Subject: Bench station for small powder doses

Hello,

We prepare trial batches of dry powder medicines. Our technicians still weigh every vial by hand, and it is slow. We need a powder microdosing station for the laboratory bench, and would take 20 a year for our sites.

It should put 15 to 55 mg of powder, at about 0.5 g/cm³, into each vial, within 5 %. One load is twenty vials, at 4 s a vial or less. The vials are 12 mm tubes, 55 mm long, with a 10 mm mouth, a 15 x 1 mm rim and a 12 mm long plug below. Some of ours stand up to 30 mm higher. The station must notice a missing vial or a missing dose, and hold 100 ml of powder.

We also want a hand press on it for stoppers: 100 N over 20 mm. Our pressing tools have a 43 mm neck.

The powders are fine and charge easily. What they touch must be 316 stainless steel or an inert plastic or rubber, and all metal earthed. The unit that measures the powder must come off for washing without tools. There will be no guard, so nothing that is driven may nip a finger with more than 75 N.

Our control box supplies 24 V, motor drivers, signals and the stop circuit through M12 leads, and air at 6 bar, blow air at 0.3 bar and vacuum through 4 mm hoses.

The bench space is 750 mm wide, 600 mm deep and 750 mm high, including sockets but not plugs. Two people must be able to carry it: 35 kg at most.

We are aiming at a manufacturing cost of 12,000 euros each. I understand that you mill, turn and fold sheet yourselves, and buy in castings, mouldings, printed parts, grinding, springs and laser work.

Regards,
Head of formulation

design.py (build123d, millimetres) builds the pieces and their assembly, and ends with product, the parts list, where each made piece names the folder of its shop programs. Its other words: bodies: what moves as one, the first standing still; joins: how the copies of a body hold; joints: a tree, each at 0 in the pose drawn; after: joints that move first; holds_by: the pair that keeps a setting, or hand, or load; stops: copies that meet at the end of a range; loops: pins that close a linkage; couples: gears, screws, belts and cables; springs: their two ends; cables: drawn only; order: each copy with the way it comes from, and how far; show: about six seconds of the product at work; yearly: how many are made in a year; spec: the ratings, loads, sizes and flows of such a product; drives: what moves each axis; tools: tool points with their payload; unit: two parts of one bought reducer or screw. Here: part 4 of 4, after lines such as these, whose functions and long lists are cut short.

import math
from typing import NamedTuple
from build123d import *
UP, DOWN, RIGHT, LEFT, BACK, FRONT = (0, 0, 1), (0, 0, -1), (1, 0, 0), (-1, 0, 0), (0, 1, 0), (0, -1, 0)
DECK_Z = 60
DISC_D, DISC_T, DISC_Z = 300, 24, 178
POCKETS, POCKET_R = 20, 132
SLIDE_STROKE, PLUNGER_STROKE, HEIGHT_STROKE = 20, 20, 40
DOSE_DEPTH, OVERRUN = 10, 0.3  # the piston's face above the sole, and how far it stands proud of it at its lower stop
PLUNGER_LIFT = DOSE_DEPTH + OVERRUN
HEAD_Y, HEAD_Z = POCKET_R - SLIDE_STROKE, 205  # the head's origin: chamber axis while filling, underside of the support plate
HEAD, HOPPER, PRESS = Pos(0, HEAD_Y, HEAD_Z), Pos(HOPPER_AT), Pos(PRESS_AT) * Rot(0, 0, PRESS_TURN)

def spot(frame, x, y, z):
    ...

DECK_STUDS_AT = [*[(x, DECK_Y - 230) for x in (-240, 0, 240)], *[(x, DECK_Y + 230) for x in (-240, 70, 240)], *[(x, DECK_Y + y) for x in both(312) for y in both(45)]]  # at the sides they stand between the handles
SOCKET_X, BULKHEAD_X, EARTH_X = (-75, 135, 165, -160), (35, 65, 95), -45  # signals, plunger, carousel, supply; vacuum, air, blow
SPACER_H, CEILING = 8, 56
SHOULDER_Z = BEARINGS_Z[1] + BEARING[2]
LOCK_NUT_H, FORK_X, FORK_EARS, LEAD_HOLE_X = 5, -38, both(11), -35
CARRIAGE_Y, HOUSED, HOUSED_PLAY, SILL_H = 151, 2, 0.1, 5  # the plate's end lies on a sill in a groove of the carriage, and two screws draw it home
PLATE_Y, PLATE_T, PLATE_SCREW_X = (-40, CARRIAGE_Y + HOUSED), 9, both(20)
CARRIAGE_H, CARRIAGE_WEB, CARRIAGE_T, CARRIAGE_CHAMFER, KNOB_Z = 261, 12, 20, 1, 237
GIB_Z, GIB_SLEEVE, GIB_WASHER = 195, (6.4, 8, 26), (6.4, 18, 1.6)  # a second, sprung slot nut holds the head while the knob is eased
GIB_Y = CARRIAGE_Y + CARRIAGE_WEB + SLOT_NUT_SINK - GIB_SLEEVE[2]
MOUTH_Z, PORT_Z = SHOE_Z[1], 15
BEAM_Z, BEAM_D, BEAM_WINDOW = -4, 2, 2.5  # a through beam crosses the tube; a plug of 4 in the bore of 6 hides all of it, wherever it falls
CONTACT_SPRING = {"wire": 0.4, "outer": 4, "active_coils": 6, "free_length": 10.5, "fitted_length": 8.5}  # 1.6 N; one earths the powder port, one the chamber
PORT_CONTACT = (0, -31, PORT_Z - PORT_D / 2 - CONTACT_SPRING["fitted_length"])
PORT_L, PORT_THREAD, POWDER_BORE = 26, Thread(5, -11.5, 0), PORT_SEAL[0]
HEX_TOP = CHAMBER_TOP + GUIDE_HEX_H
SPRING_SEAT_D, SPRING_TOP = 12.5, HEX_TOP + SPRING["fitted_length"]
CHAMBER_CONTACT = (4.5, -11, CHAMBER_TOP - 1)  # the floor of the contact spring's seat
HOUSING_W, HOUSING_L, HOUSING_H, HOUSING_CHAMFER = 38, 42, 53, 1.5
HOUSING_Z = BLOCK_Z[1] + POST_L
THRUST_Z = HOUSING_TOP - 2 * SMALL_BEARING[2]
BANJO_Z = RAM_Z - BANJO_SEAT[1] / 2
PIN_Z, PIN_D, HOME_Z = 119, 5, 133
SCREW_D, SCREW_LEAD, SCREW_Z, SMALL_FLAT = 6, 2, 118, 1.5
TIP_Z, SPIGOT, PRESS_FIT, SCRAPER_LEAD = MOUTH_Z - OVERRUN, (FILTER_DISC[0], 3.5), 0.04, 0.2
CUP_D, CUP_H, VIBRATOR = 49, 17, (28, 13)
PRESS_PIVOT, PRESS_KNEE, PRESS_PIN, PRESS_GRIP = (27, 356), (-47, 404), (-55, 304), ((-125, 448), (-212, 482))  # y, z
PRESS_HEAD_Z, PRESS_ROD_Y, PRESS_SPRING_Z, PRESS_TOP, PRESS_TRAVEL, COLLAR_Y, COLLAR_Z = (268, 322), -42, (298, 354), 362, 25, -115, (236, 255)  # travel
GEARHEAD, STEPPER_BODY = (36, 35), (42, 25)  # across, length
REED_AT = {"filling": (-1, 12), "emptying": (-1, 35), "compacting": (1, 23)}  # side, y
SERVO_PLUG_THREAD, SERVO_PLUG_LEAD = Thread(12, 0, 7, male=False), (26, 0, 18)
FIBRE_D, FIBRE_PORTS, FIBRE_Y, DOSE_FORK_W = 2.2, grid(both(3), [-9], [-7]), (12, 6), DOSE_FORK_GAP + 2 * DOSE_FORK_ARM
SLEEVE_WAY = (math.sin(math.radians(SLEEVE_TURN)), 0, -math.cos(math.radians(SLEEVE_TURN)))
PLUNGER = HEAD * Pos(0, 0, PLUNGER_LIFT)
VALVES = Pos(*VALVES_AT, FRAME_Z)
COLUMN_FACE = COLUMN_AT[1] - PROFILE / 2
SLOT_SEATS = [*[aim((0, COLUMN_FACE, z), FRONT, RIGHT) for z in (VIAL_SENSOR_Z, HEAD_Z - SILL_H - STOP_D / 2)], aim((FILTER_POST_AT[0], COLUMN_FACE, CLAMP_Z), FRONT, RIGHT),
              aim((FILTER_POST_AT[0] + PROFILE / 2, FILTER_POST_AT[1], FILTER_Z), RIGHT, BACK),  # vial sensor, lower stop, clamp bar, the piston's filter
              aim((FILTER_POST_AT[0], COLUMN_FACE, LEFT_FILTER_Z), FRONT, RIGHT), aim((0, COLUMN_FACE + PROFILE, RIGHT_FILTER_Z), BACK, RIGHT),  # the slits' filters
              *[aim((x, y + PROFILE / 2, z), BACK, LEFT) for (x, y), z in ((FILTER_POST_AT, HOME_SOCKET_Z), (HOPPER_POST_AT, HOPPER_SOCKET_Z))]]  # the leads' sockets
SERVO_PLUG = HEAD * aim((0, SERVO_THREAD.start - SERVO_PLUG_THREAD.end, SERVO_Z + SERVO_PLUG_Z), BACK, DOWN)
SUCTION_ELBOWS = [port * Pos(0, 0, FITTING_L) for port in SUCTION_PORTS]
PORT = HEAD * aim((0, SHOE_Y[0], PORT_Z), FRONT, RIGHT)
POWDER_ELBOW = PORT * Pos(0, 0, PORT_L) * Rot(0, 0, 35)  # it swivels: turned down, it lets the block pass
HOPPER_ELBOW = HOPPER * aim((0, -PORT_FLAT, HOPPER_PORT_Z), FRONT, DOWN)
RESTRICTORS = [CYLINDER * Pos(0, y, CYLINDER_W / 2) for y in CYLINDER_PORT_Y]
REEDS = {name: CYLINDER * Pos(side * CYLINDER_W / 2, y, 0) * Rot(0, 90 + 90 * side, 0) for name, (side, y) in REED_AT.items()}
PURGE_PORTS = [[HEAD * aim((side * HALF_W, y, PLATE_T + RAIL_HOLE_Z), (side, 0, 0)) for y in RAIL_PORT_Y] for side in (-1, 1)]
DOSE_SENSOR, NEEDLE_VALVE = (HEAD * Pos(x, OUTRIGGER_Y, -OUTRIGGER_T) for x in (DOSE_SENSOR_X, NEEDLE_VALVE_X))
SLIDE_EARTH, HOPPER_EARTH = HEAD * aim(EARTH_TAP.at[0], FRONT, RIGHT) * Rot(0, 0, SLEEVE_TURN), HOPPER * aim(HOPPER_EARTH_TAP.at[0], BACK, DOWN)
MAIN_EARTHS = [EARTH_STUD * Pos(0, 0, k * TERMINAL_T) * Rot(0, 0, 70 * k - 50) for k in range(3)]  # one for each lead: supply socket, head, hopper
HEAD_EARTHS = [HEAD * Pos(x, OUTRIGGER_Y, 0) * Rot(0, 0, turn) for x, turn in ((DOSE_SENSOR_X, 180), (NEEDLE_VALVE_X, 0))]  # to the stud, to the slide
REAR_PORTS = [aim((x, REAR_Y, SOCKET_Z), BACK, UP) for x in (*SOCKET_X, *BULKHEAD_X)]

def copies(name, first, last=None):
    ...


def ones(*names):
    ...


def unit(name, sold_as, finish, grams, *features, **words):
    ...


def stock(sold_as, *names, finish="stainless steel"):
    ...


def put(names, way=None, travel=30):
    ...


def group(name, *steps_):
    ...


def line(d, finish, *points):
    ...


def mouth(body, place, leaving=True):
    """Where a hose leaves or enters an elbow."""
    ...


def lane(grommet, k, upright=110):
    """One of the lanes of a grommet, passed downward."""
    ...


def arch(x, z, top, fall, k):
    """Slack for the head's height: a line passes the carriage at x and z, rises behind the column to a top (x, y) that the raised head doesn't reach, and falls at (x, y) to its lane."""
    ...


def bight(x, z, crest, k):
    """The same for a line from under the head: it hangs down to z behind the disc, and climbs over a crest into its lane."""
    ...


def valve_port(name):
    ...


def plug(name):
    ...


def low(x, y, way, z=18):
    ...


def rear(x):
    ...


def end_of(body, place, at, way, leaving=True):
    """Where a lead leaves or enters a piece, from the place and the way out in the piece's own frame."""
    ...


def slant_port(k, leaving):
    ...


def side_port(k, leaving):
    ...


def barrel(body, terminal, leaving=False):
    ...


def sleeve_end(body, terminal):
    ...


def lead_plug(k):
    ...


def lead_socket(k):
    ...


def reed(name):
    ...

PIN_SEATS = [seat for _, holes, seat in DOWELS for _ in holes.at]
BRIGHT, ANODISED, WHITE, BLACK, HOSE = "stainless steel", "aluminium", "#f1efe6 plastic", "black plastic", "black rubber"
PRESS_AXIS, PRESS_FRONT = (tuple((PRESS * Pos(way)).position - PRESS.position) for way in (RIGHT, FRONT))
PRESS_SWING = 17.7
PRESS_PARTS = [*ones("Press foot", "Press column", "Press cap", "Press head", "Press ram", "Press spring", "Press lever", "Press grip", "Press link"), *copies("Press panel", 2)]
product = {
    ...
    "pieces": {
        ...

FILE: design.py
        **stock("ISO4026 M4x16", "Stop screw"), **stock("ISO4026 M5x6", "Hub screw"), **stock("ISO4026 M6x8", "Top stop screw"),
        **stock("ISO2338 2.5x10", "Chamber pin"), **stock("ISO2338 3x8", "Dowel pin"), **stock("ISO2338 5x12", "Drive pin"), **stock("ISO4032 M4", "Earth nut", "Stop nut"), **stock("ISO4035 M12x1", "Panel nut"),
        **stock("ISO2338 2.5x16", "Bar pin"), **stock("ISO2338 5x35", "Pedestal pin"), **stock("ROD M4x20", "Plate stud"), **stock("ROD M6x64", "Hopper stud"), **unit("Friction washer", "large washer 6.4 x 18 x 1.6", BRIGHT, 3), **stock("DIN1587 M6", "Dome nut"),
    },
    "bodies": {
        "frame": ["Frame-1"],
        "carousel": [*ones("Stepper rotor", "Spindle coupling", "Spindle", "Index wheel", "Lock nut", "Hub", "Hub screw", "Drive pin", "Disc", "Disc knob"),
                     *copies("Spindle bearing inner", 2), *copies("Inner spacer", 2), *copies("Coupling screw", 2), *copies("Vial", POCKETS), *copies("Vial plug", POCKETS)],
        "head": [*ones("Carriage", "Carriage knob", "Carriage screw", "Friction sleeve", "Friction spring", "Friction washer", "Friction screw", "Support plate", "Left rail", "Right rail",
                       "End bar", "Discharge tube", "Sliding plate", "Plate stud", "Powder port", "Powder elbow", "Cylinder bracket", "Air cylinder", "Stop screw", "Stop nut", "Outrigger", "Dose sensor", "Needle valve",
                       "Dose fork", "Contact spring"),
                 "Thumb nut-3", *copies("Earth terminal", 4, 5), *copies("Slot nut", 10, 11), *copies("Dowel pin", 4), *copies("Cheek screw", 8), *copies("Rail screw", 8),
                 *[c for name in ("Lug screw", "Cylinder screw", "Outrigger screw") for c in copies(name, 4)], *[c for name in ("Restrictor", "Reed switch", "Switch screw") for c in copies(name, 3)],
                 *[c for name in ("Cheek", "Port plug", "Purge fitting", "Lug", "Thumb screw", "Bracket screw", "Plate screw", "Bar pin", "Port seal", "Dose fork screw") for c in copies(name, 2)]],
        "slide": [*ones("Stepped block", "Yoke", "Yoke shoe", "Push bolt", "Rod spacer", "Cylinder rod", "Left chamber half", "Right chamber half", "Piston seal", "Piston guide", "Plate spring", "White ring",
                        "Ring terminal", "Earth sleeve", "Terminal screw", "Drive housing", "Home sensor", "Bearing bush", "Bearing lid", "Motor flange", "Servo motor", "Servo plug"),
                  *copies("Chamber screw", 6), *copies("Servo screw", 3), *copies("Runner screw", 8), *copies("Dowel pin", 5, 8), "Contact spring-2",
                  *[c for name in ("Drive post", "Post screw", "Flange spacer", "Flange screw") for c in copies(name, 4)],
                  *[c for name in ("Tie rod", "Thumb nut", "Runner", "Chamber pin", "Sealing ring", "Suction fitting", "Suction elbow", "Screw bearing outer") for c in copies(name, 2)]],
        "screw": [*ones("Servo rotor", "Screw coupling", "Lead screw"), *copies("Screw bearing inner", 2), *copies("Grub screw", 2)],
        "plunger": [*ones("Lead nut", "Ram", "Guide pin", "Piston head", "Banjo", "Head seal", "Staple", "Piston tube", "Scraper", "Filter disc"), *copies("Banjo seal", 2)],
        "press lever": ones("Press lever", "Press grip"),
        "press link": ones("Press link"),
        "press ram": ["Press ram-1", "Collar screw-1", *copies("Press panel", 2)],
    },
    "joins": [
        *[[c, "Deck-1", "snap"] for c in copies("Grommet", 3)],
        *[[c, "Pedestal-1", "press"] for c in ones("Lip seal", "Key plug")],
        ["Drive pin-1", "Hub-1", "press"], ["Lead grommet-1", "Vibrator cup-1", "press"],
        *[[plug_, vial, "press"] for plug_, vial in zip(copies("Vial plug", POCKETS + 1), copies("Vial", POCKETS + 1))],
        *[[c, "Disc-1", "rests"] for c in copies("Vial", POCKETS)], [f"Vial-{POCKETS + 1}", "Deck-1", "rests"], ["Rack-1", "Deck-1", "rests"],
        *[[cap, post, "press"] for cap, post in zip(copies("Profile cap", 3), ones("Column", "Hopper post", "Filter post"))],
        ["White ring-1", "Stepped block-1", "rests"], *[[c, seat, "press"] for c, seat in zip(copies("Dowel pin", len(PIN_SEATS)), PIN_SEATS)],
        *[[c, "Right chamber half-1", "press"] for c in copies("Chamber pin", 2)],
        ["Staple-1", "Piston head-1", "snap"], ["Scraper-1", "Piston tube-1", "press"],
        *[[c, "Deck-1", "press"] for c in copies("Deck stud", len(DECK_STUDS_AT))], ["Pedestal pin-1", "Pedestal-1", "press"], *[[c, "End bar-1", "press"] for c in copies("Bar pin", 2)],
        *[[c, tab, "clamp"] for c, tab in zip(copies("Earth sleeve", 2), copies("Ring terminal", 2))],
        # Lock nut, lead nut, guide pin, push bolt, plate stud, friction screw, dome nut, cup screws and set screws on shafts also get thread-locking compound
    ],
    "joints": [
        {"name": "carousel", "type": "hinge", "on": "frame", "moves": "carousel", "at": [0, 0, DECK_Z + SHOULDER_Z], "axis": UP},
        {"name": "height", "type": "slide", "on": "frame", "moves": "head", "at": [0, COLUMN_FACE, HEAD_Z + KNOB_Z], "axis": UP, "range": [0, HEIGHT_STROKE], "holds_by": ["Slot nut-10", "Column-1"]},
        {"name": "slide", "type": "slide", "on": "head", "moves": "slide", "at": spot(HEAD, 0, 0, PLATE_T), "axis": BACK, "range": [0, SLIDE_STROKE]},
        {"name": "plunger", "type": "slide", "on": "slide", "moves": "plunger", "at": spot(HEAD, 0, 0, HOUSING_Z), "axis": UP, "range": [-PLUNGER_LIFT, PLUNGER_STROKE - PLUNGER_LIFT],
         "after": {"slide": SLIDE_STROKE}},  # the piston passes the sole over the discharge hole only
        {"name": "screw", "type": "hinge", "on": "slide", "moves": "screw", "at": spot(HEAD, 0, 0, THRUST_Z), "axis": UP},
        {"name": "press lever", "type": "hinge", "on": "frame", "moves": "press lever", "at": spot(PRESS, 22.5, *PRESS_PIVOT), "axis": PRESS_AXIS, "range": [0, PRESS_SWING]},
        {"name": "press link", "type": "hinge", "on": "press lever", "moves": "press link", "at": spot(PRESS, 27, *PRESS_KNEE), "axis": PRESS_AXIS},
        {"name": "press ram", "type": "slide", "on": "frame", "moves": "press ram", "at": spot(PRESS, 0, 0, PRESS_TOP), "axis": DOWN, "range": [0, PRESS_TRAVEL]},
    ],
    "loops": [{"between": ["press link", "press ram"], "at": spot(PRESS, 27, *PRESS_PIN), "axis": PRESS_AXIS}],
    "stops": [
        {"joint": "height", "at": 0, "between": ["Carriage-1", "Stop collar-1"]}, {"joint": "height", "at": HEIGHT_STROKE, "between": ["Carriage-1", "Slot nut-9"]},
        {"joint": "slide", "at": 0, "between": ["Cylinder rod-1", "Air cylinder-1"]}, {"joint": "slide", "at": SLIDE_STROKE, "between": ["Yoke-1", "Stop screw-1"]},
        {"joint": "plunger", "at": -PLUNGER_LIFT, "between": ["Piston head-1", "White ring-1"]}, {"joint": "plunger", "at": PLUNGER_STROKE - PLUNGER_LIFT, "between": ["Lead nut-1", "Bearing bush-1"]},
        {"joint": "press lever", "at": 0, "between": ["Press ram-1", "Press head-1"]}, {"joint": "press lever", "at": PRESS_SWING, "between": ["Press ram-1", "Press head-1"]},
    ],
    "couples": [{"follows": "screw", "drive": "plunger", "ratio": -360 / SCREW_LEAD, "between": ["Lead screw-1", "Lead nut-1"], "unit": True}],
    "springs": [
        {"copy": "Press spring-1", "from": ["frame", spot(PRESS, 0, PRESS_ROD_Y, PRESS_SPRING_Z[0])], "to": ["press ram", spot(PRESS, 0, PRESS_ROD_Y, PRESS_SPRING_Z[1])]},
        {"copy": "Plate spring-1", "from": ["slide", spot(HEAD, 0, 0, HEX_TOP)], "to": ["slide", spot(HEAD, 0, 0, SPRING_TOP)]},
        *[{"copy": c, "from": [body, spot(HEAD, x, y, z)], "to": [body, spot(HEAD, x, y, z + CONTACT_SPRING["fitted_length"])]}
          for c, body, (x, y, z) in zip(copies("Contact spring", 2), ("head", "slide"), (PORT_CONTACT, CHAMBER_CONTACT))],
        {"copy": "Friction spring-1", "from": ["head", spot(HEAD, 0, CARRIAGE_Y, GIB_Z)], "to": ["head", spot(HEAD, 0, GIB_Y, GIB_Z)]},
    ],
    "drives": [
        {"joint": "carousel", "by": ["Stepper-1", "Stepper rotor-1"], "rated": 2, "peak": 2.6, "speed": 90},
        {"joint": "slide", "by": ["Air cylinder-1", "Cylinder rod-1"], "rated": 50, "peak": 67, "speed": 100},  # 12 mm piston, 6 mm rod: under 75 N at a finger even at 6 bar
        {"joint": "plunger", "by": ["Servo motor-1", "Servo rotor-1"], "rated": 50, "peak": 68, "speed": 100},  # 37 mN m on a 2 mm lead at 45 %, 3000 rpm; the driver is limited to 1.3 times rated current
    ],
    "tools": [{"on": "Disc-1", "at": [0, POCKET_R, DISC_Z], "payload_kg": 0.2}, {"on": "Scraper-1", "at": spot(PLUNGER, 0, 0, TIP_Z), "payload_kg": 0.0005}],
    # Rails, all from the control box, whose two-channel stop button cuts the first three and dumps the air:
    #   24 V 1 A     stepper driver, stepper socket, stepper
    #   24 V 4 A     servo driver, servo socket, servo plug, servo motor and its encoder
    #   24 V 0.6 A   supply socket, board J1 and resettable fuse F1, transistors Q1 to Q8: seven valve coils of 1 W (J3) and, by lead socket 2, the 2 W vibrator (J4)
    #   signals      signal socket, 8 poles to the outputs (J2) and 9 from the inputs (J13): index fork (J5, two), vacuum transducer (J6), plunger home by lead socket 1 (J7),
    #                slide switches (J8 to J10), vial sensor (J11), dose sensor (J12)
    #   earth        the supply socket's earth contact, earth stud; from there a lead each to hopper and head, and from the head to the slide, against static;
    #                contact springs go on to the powder port and the chamber, the conductive lead nut to the piston, and the powder tube is antistatic
    # Vacuum, working air and blow air of 0.3 bar come regulated from the control box by the bulkhead fittings. Two valves give the piston vacuum or blow. One serves each slit:
    # they take turns, and the slit that is vented is flushed into the chamber. Each of the three vacuum lines has its guard filter above the deck.
    # Three valves move the slide: "advance" to filling, "half" with "return" to the middle stop on the blank of the plate, "return" to emptying. Without current all three vent the cylinder.
    # The needle valve bleeds purge air into the right guide.
    "cables": [
        line(3, "#4a4030 plastic", mouth("frame", HOPPER_ELBOW), ("frame", (73, 156, 300), (0.1, -0.3, -1)), ("head", (62, 98, 247), (-0.6, -1, -0.6)),
             ("head", (31, 62, 238), (-1, -0.3, -0.3)), mouth("head", POWDER_ELBOW, False)),
        line(4, "#c9cfae plastic", ("plunger", spot(PLUNGER, -19, 0, BANJO_Z), LEFT), ("slide", (-42, 150, 302), (-0.1, 1, 0)), ("head", (-46, 231, 283), (-0.7, 1, 0)), slant_port(0, False)),
        line(4, HOSE, side_port(0, True), ("frame", (-106, 330, 285), (-0.5, 0, -1)), *lane(0, 1), low(-100, 305, (1, -1, -0.2), 24), *valve_port("piston")),
        line(4, HOSE, mouth("slide", SUCTION_ELBOWS[0]), ("slide", (-48, 121, 287), (-0.2, 1, 0.1)), ("head", (-46, 202, 243), (0, 1, -0.5)), ("frame", (-73, 256, 263), (-1, 1, -0.8)),
             side_port(1, False)),
        line(4, HOSE, slant_port(1, True), ("frame", (-157, 245, 233), (-1, 0.8, -1)), ("frame", (-144, 287, 199), (-0.2, 1.3, -1)), *lane(0, 5), low(-112, 292, (1, -0.5, -0.1), 26), *valve_port("left slit")),
        line(4, HOSE, mouth("slide", SUCTION_ELBOWS[1]), ("slide", (35, 134, 298), (-0.5, 0.7, 1)), ("slide", (24, 172, 318), (0, 1, 0.3)), ("frame", (39, 290, 358), (0.1, 1, 0.2)), side_port(2, False)),
        line(4, HOSE, slant_port(2, True), ("frame", (-28, 347, 325), (0.2, 0, -1)), *lane(1, 3), low(8, 305, (0.6, -1, -0.1), 20), *valve_port("right slit")),
        *[line(4, HOSE, mouth("head", place), ("head", (38, place.position.Y + 22, z), (0, 1, 0.2)), *arch(34, z, top, fall, k), *valve_port(port))
          for place, z, top, fall, k, port in zip(RESTRICTORS, (277, 271), ((12, 326), (13, 328)), ((2, 354), (2, 349)), (11, 6), ("return", "advance"))],
        line(4, HOSE, mouth("head", RESTRICTORS[2]), *arch(39, 265, (14, 330), (7, 350), 7), *valve_port("half")),

        line(4, HOSE, ("head", spot(NEEDLE_VALVE, 0, 7, -12), BACK), ("head", (66, 196, 160), (-0.1, 0.2, -1)), *bight(48, 80, (22, 300, 112), 8), *valve_port("purge")),
        line(4, HOSE, ("head", spot(NEEDLE_VALVE, 0, -7, -11), FRONT), ("head", (66, 112, 206), (-0.2, -1, 0.3)), ("head", spot(PURGE_PORTS[1][0], 0, 0, 13), LEFT)),
        line(4, HOSE, ("head", spot(NEEDLE_VALVE, 0, -7, -5), FRONT), ("head", spot(PURGE_PORTS[1][1], 0, 0, 13), LEFT)),
        *[line(4, "blue plastic", rear(x), *valve_port(port)) for x, port in zip(BULKHEAD_X, ("vacuum", "air", "blow"))],
        line(4.5, HOSE, end_of("slide", SERVO_PLUG, SERVO_PLUG_LEAD, RIGHT), ("slide", (12, 178, 322), (0.2, 1, -1)), *arch(31, 286, (16, 320), (8, 355), 2),
             low(22, 334, RIGHT, 30), low(118, 320, RIGHT, 30), ("frame", rear(SOCKET_X[1])[1], BACK)),
        line(5, HOSE, rear(SOCKET_X[2]), low(125, 150, (-0.3, -1, 0), 25), low(70, 20, (-0.5, -1, 0), 22), low(STEPPER_BODY[0] / 2, 0, LEFT, 22)),
        line(4, "grey plastic", rear(SOCKET_X[0]), low(-90, 275, (-0.3, -1, 0), 15), *plug("outputs")),
        line(4, "grey plastic", rear(SOCKET_X[0]), low(-108, 272, (-0.5, -1, 0), 15), *plug("inputs")),
        line(3, "grey plastic", rear(SOCKET_X[3]), low(-152, 275, (0.1, -1, 0), 15), *plug("supply")),
        line(1.6, "green plastic", rear(SOCKET_X[3]), low(-145, 338, RIGHT, 18), low(-78, 352, (1, 0.2, 0), 13), barrel("frame", MAIN_EARTHS[0])),
        line(4, "grey plastic", ("frame", spot(VALVES, -40.5, -31, -26), LEFT), low(-85, 165, BACK), *plug("valves")),
        line(2.5, HOSE, ("frame", spot(VALVES, -82, 14, -8.5), LEFT), low(-110, 170, (-1, 0, -0.6), 28), low(-138, 181, (-0.3, 1, 0)), *plug("vacuum")),
        line(2.5, HOSE, ("frame", (LEAD_HOLE_X, 0, DECK_Z + CEILING - 16), DOWN), ("frame", (LEAD_HOLE_X, 0, DECK_Z), DOWN), low(-50, 25, (-0.5, 1, -0.3), 25), low(-125, 165, BACK, 14), *plug("index")),
        line(2.5, HOSE, ("frame", spot(HOPPER, 0, VIBRATOR[0] / 2, -VIBRATOR[1] / 2), BACK), ("frame", spot(HOPPER, 0, CUP_D / 2 + 2, -VIBRATOR[1] / 2), BACK),
             ("frame", (105, 238, 356), (1, 0, 0.1)), lead_plug(1)),
        line(2.5, HOSE, lead_socket(1), *lane(2, 8), low(90, 228, LEFT, 13), low(-85, 208, (-1, -0.4, 0), 13), *plug("vibrator")),
        line(3, HOSE, ("slide", spot(HEAD, -HOUSING_W / 2 - 16, 0, HOME_Z), LEFT), ("slide", (-52, 130, 337), (-0.3, 1, -0.1)), ("head", (-59, 249, 315), BACK), ("head", (-66, 318, 273), (-0.5, 0.3, 0)),
             ("frame", (-94, 321, 296), (-1, -0.3, 0)), lead_plug(0)),
        line(3, HOSE, lead_socket(0), *lane(0, 0), low(-95, 290, (0.8, -1, -0.1), 14), low(-72, 262, FRONT, 15), *plug("home")),
        *[line(2.5, HOSE, reed(name), ("head", (side * 30, REEDS[name].position.Y + 8, z - 8), (0, 1, 0.4)), *arch(side * 30, z, top, fall, k), low(-30 - 3 * k, 275, (-0.6, -1, 0), 15), *plug(name))
          for (name, (side, _)), z, top, fall, k in zip(REED_AT.items(), (266, 262, 261), ((-18, 326), (-18, 328), (20, 333)), ((-18, 348), (-14, 341), (15, 346)), (4, 10, 9))],
        line(2.5, HOSE, ("frame", spot(SLOT_SEATS[0], -7, -24, 12), LEFT), ("frame", (-21, 290, 104), BACK), *lane(1, 5)[1:], low(-40, 292, (-1, -0.4, 0), 13), low(-140, 278, LEFT, 13),
             low(-168, 248, FRONT), *plug("vial")),
        line(2.5, HOSE, ("head", spot(DOSE_SENSOR, 0, 7, -12), BACK), ("head", (43, 192, 164), (0, 0.2, -1)), *bight(38, 88, (24, 304, 118), 0), low(-40, 286, (-1, -0.3, 0), 16),
             low(-140, 284, LEFT, 13), low(-176, 240, FRONT, 14), *plug("dose")),
        *[line(FIBRE_D, HOSE, ("head", spot(HEAD, DOSE_FORK_W / 2, y, BEAM_Z), RIGHT), ("head", spot(DOSE_SENSOR, *port), BACK)) for y, port in zip(FIBRE_Y, FIBRE_PORTS)],
        line(1.6, HOSE, sleeve_end("slide", SLIDE_EARTH), ("slide", (32, 82, 239), (1, -0.3, -0.3)), ("head", (56, 90, 233), (1, 0.8, -0.2)), ("head", (74, 124, 222), (0, 1, -0.4)), barrel("head", HEAD_EARTHS[1])),
        line(1.6, "green plastic", barrel("head", HEAD_EARTHS[0], True), ("head", (43, 200, 178), (0, 0.2, -1)), *bight(40, 96, (24, 310, 125), 1),
             low(-22, 340, (-1, 1, -0.5), 14), barrel("frame", MAIN_EARTHS[1])),
        line(1.6, "green plastic", sleeve_end("frame", HOPPER_EARTH), ("frame", (118, 234, 366), (1, 0.2, -0.3)), ("frame", (136, 236, 335), DOWN), *lane(2, 9),
             low(90, 300, (-1, 0.6, 0), 12), low(0, 350, LEFT, 18), barrel("frame", MAIN_EARTHS[2])),
    ],
    "order": [
        put("Frame-1"), put(copies("Leg", 4), DOWN), put(copies("Board spacer", 4), DOWN), put("Interface board-1", DOWN), put(copies("Board screw", 4), DOWN),
        group("valves", put("Valve block-1"), put("Vacuum transducer-1", LEFT)), put("@valves", DOWN), put(copies("Valve screw", 2), DOWN),
        group("deck", put("Deck-1"), put(copies("Deck stud", len(DECK_STUDS_AT)), UP), put(copies("Grommet", 3), UP),
              put([*ones("Signal socket", "Servo socket", "Stepper socket", "Supply socket", "Earth stud"), *copies("Bulkhead fitting", 3)], BACK),
              *[put(c, FRONT) for c in (*copies("Earth terminal", 3), "Earth washer-1")], put([*copies("Panel nut", len(REAR_PORTS)), "Earth nut-1"], FRONT)),
        put("@deck", UP, 70), put(copies("Deck nut", len(DECK_STUDS_AT)), DOWN, 50),
        *[{"put": [c], "path": [[way, 0, 0], [0, 0, -60]]} for c, way in zip(copies("Handle", 4), (4, 4, -4, -4))], put(copies("Handle screw", 8), DOWN, 50),
        group("pedestal", put("Pedestal-1"), put("Pedestal pin-1", DOWN), put("Lip seal-1", DOWN, 80), put(["Spindle bearing inner-2", "Spindle bearing outer-2"], DOWN, 80), put(["Inner spacer-2", "Outer spacer-1"], DOWN, 80),
              put(["Spindle bearing inner-1", "Spindle bearing outer-1"], DOWN, 80), put("Bearing retainer-1", DOWN, 60), put(copies("Retainer screw", 3), DOWN, 60), put("Spindle-1", UP, 70),
              put("Inner spacer-1", DOWN, 60), put(ones("Index wheel", "Index fork"), DOWN, 60), put(copies("Fork screw", 2), DOWN, 60), put("Lock nut-1", DOWN, 60), put("Pedestal seal-1", DOWN)),
        group("motor", put("Pedestal foot-1"), put(ones("Stepper", "Stepper rotor"), DOWN), put(copies("Stepper screw", 4), UP), put("Spindle coupling-1", UP), put("Coupling screw-1", RIGHT, 70)),
        put("@motor", UP, 70), put("@pedestal", UP, 40), put(copies("Pedestal screw", 4), DOWN, 50), put("Coupling screw-2", RIGHT, 70), put("Key plug-1", RIGHT),
        group("hub", put("Hub-1"), put("Drive pin-1", UP)), put("@hub", UP, 50), put("Hub screw-1", RIGHT, 40), put("Disc-1", UP, 50), put("Disc knob-1", UP),
        *[group(f"vial {k}", put(f"Vial-{k}"), put(f"Vial plug-{k}", DOWN if k <= POCKETS else UP)) for k in range(1, POCKETS + 2)],
        put([f"@vial {k}" for k in range(1, POCKETS + 2)], UP, 80),
        group("column", put("Column-1"), put(copies("Dowel pin", 10, 11), DOWN)), put(["@column", *ones("Hopper post", "Filter post")], UP), put(copies("Foot screw", 3), DOWN, 50),
        put("Slot nut-1", UP, 540), put("Vial sensor-1", FRONT), put("Slot nut-2", UP, 470), put("Stop collar-1", FRONT), put(copies("Slot screw", 2), FRONT),
        group("cylinder", put("Cylinder bracket-1"), put(ones("Air cylinder", "Cylinder rod"), BACK, 50), put(copies("Cylinder screw", 4), FRONT, 50), put("Stop screw-1", BACK, 90), put("Stop nut-1", BACK, 90),
              put(copies("Restrictor", 3), UP), put("Reed switch-1", BACK, 80), put(copies("Reed switch", 2, 3), BACK, 70), put(copies("Switch screw", 2), LEFT), put("Switch screw-3", RIGHT)),
        group("scraper", put("Scraper-1"), put("Filter disc-1", UP)),
        group("chamber", put("Right chamber half-1"), put(copies("Chamber pin", 2), LEFT), put("Left chamber half-1", LEFT), put(copies("Chamber screw", 6), LEFT),
              put("Piston seal-1", UP), put("Piston guide-1", UP), put(["Plate spring-1", "Contact spring-2"], UP), put("Piston tube-1", UP, 50), put("@scraper", DOWN)),
        group("plunger", put("Piston head-1"), put("Head seal-1", DOWN), put("Banjo seal-1", UP), put("Banjo-1", UP), put("Banjo seal-2", UP), put("Ram-1", UP),
              put(ones("Lead nut", "Lead screw"), UP)),
        group("servo", put(ones("Servo motor", "Servo rotor")), put("Screw coupling-1", DOWN), put("Grub screw-2", RIGHT), put("Motor flange-1", DOWN, 40), put(copies("Servo screw", 3), DOWN, 40)),
        group("drive", put("Drive housing-1"), put("Bearing bush-1", UP), put(["Screw bearing inner-1", "Screw bearing outer-1"], UP), put(["Screw bearing inner-2", "Screw bearing outer-2"], UP), put("@plunger", DOWN, 70),
              put("Guide pin-1", FRONT), put("Home sensor-1", LEFT), put(copies("Drive post", 4), DOWN, 90), put("Bearing lid-1", UP), put(copies("Flange spacer", 4), UP),
              put("@servo", UP), put(copies("Flange screw", 4), UP, 80), put("Grub screw-1", RIGHT)),
        *[group(f"fitting {k}", put(f"Suction fitting-{k}"), put(f"Sealing ring-{k}", way)) for k, way in ((1, RIGHT), (2, LEFT))],
        group("block", put("Stepped block-1"), put(copies("Dowel pin", 5, 8), DOWN), put("@chamber", DOWN, 70), put("@fitting 1", LEFT), put("@fitting 2", RIGHT), put("Suction elbow-1", LEFT), put("Suction elbow-2", RIGHT),
              put("White ring-1", UP), put("Ring terminal-1", FRONT), put("Terminal screw-1", FRONT), put("Earth sleeve-1", SLEEVE_WAY), put("@drive", UP, 50), put(copies("Post screw", 4), DOWN, 60),
              put("Staple-1", RIGHT), put(copies("Runner", 2), DOWN), put(copies("Runner screw", 6), DOWN)),
        group("yoke", put("Yoke-1"), put("Yoke shoe-1", DOWN), put(copies("Runner screw", 7, 8), DOWN)),
        group("plate", put("Sliding plate-1"), put("Plate stud-1", DOWN), put("Port seal-1", FRONT), put("Powder port-1", FRONT), put("Port seal-2", FRONT)),
        group("end bar", put("End bar-1"), put("Bar pin-1", LEFT), put("Bar pin-2", RIGHT)),
        group("carriage", put("Carriage-1"), put(ones("Carriage screw", "Carriage knob", "Friction sleeve"), FRONT),
              put("Friction spring-1", FRONT), put("Friction washer-1", FRONT), put("Friction screw-1", FRONT, 40), put(copies("Slot nut", 10, 11), BACK)),
        group("head", put("Support plate-1"), put([*copies("Dowel pin", 4), "Contact spring-1"], UP), put("Dose fork-1", DOWN), put(copies("Dose fork screw", 2), DOWN),
              put("Discharge tube-1", UP, 40), put(ones("Left rail", "Right rail"), UP), put(copies("Rail screw", 8), DOWN), put(["Lug-1", *copies("Port plug", 2)], LEFT),
              put(["Lug-2", *copies("Purge fitting", 2)], RIGHT), put(copies("Lug screw", 2), LEFT), put(copies("Lug screw", 3, 4), RIGHT), put("@plate", UP, 40), put("Thumb nut-3", DOWN),
              put("@cylinder", UP), put(copies("Bracket screw", 2), DOWN), put("@carriage", BACK, 60), put(copies("Plate screw", 2), BACK), put("Cheek-1", LEFT), put("Cheek-2", RIGHT),
              put(copies("Cheek screw", 4), LEFT), put(copies("Cheek screw", 5, 8), RIGHT),
              put("Outrigger-1", DOWN), put(copies("Outrigger screw", 2), DOWN), put(ones("Dose sensor", "Needle valve"), DOWN), put(copies("Earth terminal", 4, 5), UP), put(copies("Outrigger screw", 3, 4), UP),
              put("@yoke", FRONT, 110), put("Rod spacer-1", UP, 50), put("Push bolt-1", FRONT, 40), put(copies("Tie rod", 2), FRONT), put("@block", FRONT, 130), put(copies("Thumb nut", 2), FRONT, 40),
              put("@end bar", FRONT), put(copies("Thumb screw", 2), FRONT), put("Powder elbow-1", FRONT), put("Servo plug-1", BACK)),
        put("@head", UP, 480), put("Slot nut-9", UP, 160), put("Top stop screw-1", FRONT),
        put(["Slot nut-4", "Slot nut-5", *copies("Slot nut", 7, 8)], UP, 120), put("Slot nut-3", UP, 40), put("Slot nut-6", UP, 340), put(["Clamp bar-1", "Guard filter-2"], FRONT), put(["Slot screw-3", "Slot screw-5"], FRONT),
        put(ones("Pipe clamp", "Clamp liner"), UP, 40), put("Clamp screw-1", BACK), put("Guard filter-1", RIGHT), put("Slot screw-4", RIGHT),
        put(["Guard filter-3", *copies("Lead socket", 2)], BACK), put(copies("Slot screw", 6, 8), BACK), put(copies("Lead plug", 2), UP), put(copies("Profile cap", 3), UP),
        group("hopper", put("Hopper base-1"), put("Hopper gasket-1", UP), put("Hopper cone-1", UP), put("Vibrator-1", DOWN), put("Vibrator pad-1", DOWN),
              put("Vibrator cup-1", DOWN), put(copies("Cup screw", 2), DOWN), put(["Lead grommet-1", "Ring terminal-2"], BACK), put("Terminal screw-2", BACK), put("Port seal-3", FRONT), put("Hopper elbow-1", FRONT),
              put("Earth sleeve-2", RIGHT), put(["Hopper stud-1", "Dowel pin-9"], RIGHT), put("Hopper spacer-1", RIGHT, 70)),
        put("@hopper", LEFT, 45), put("Hopper washer-1", RIGHT), put("Dome nut-1", RIGHT),
        group("press", put(PRESS_PARTS), put("Collar screw-1", PRESS_AXIS), put("Press cover-1", UP, 40), put(copies("Cover screw", 2), [-v for v in PRESS_AXIS])), put("@press", PRESS_FRONT, 150), put(copies("Press screw", 2), DOWN, 50),
        put("Bottom cover-1", DOWN), put(copies("Rubber foot", 4), DOWN), put("Rack-1", UP),
    ],
    "show": [step for turn in (1, 2, 3) for step in (  # compact on the blank, eject over the vial, draw the piston in, return and index, fill
        {"move": {"slide": SLIDE_STROKE / 2}, "seconds": 0.2}, {"move": {"plunger": -1.5}, "seconds": 0.2},
        {"move": {"slide": SLIDE_STROKE}, "seconds": 0.2}, {"move": {"plunger": -PLUNGER_LIFT}, "seconds": 0.3}, {"move": {"plunger": OVERRUN - DOSE_DEPTH}, "seconds": 0.1},
        {"move": {"slide": 0, "carousel": turn * 360 / POCKETS}, "seconds": 0.6}, {"move": {"plunger": 0}, "seconds": 0.4})],
    "spec": {
        "grams": 28000,
        "volts": 24,
        # The air is drawn by vacuum and carries the powder
        "flows": [{"of": "air", "bar": 1, "in": spot(PORT, 0, 0, PORT_L - 10), "out": spot(HEAD, 0, 0, MOUTH_Z + DOSE_DEPTH / 2), "open": {"slide": 0}, "shut": {"slide": SLIDE_STROKE}, "bore": 2}],
    },
}
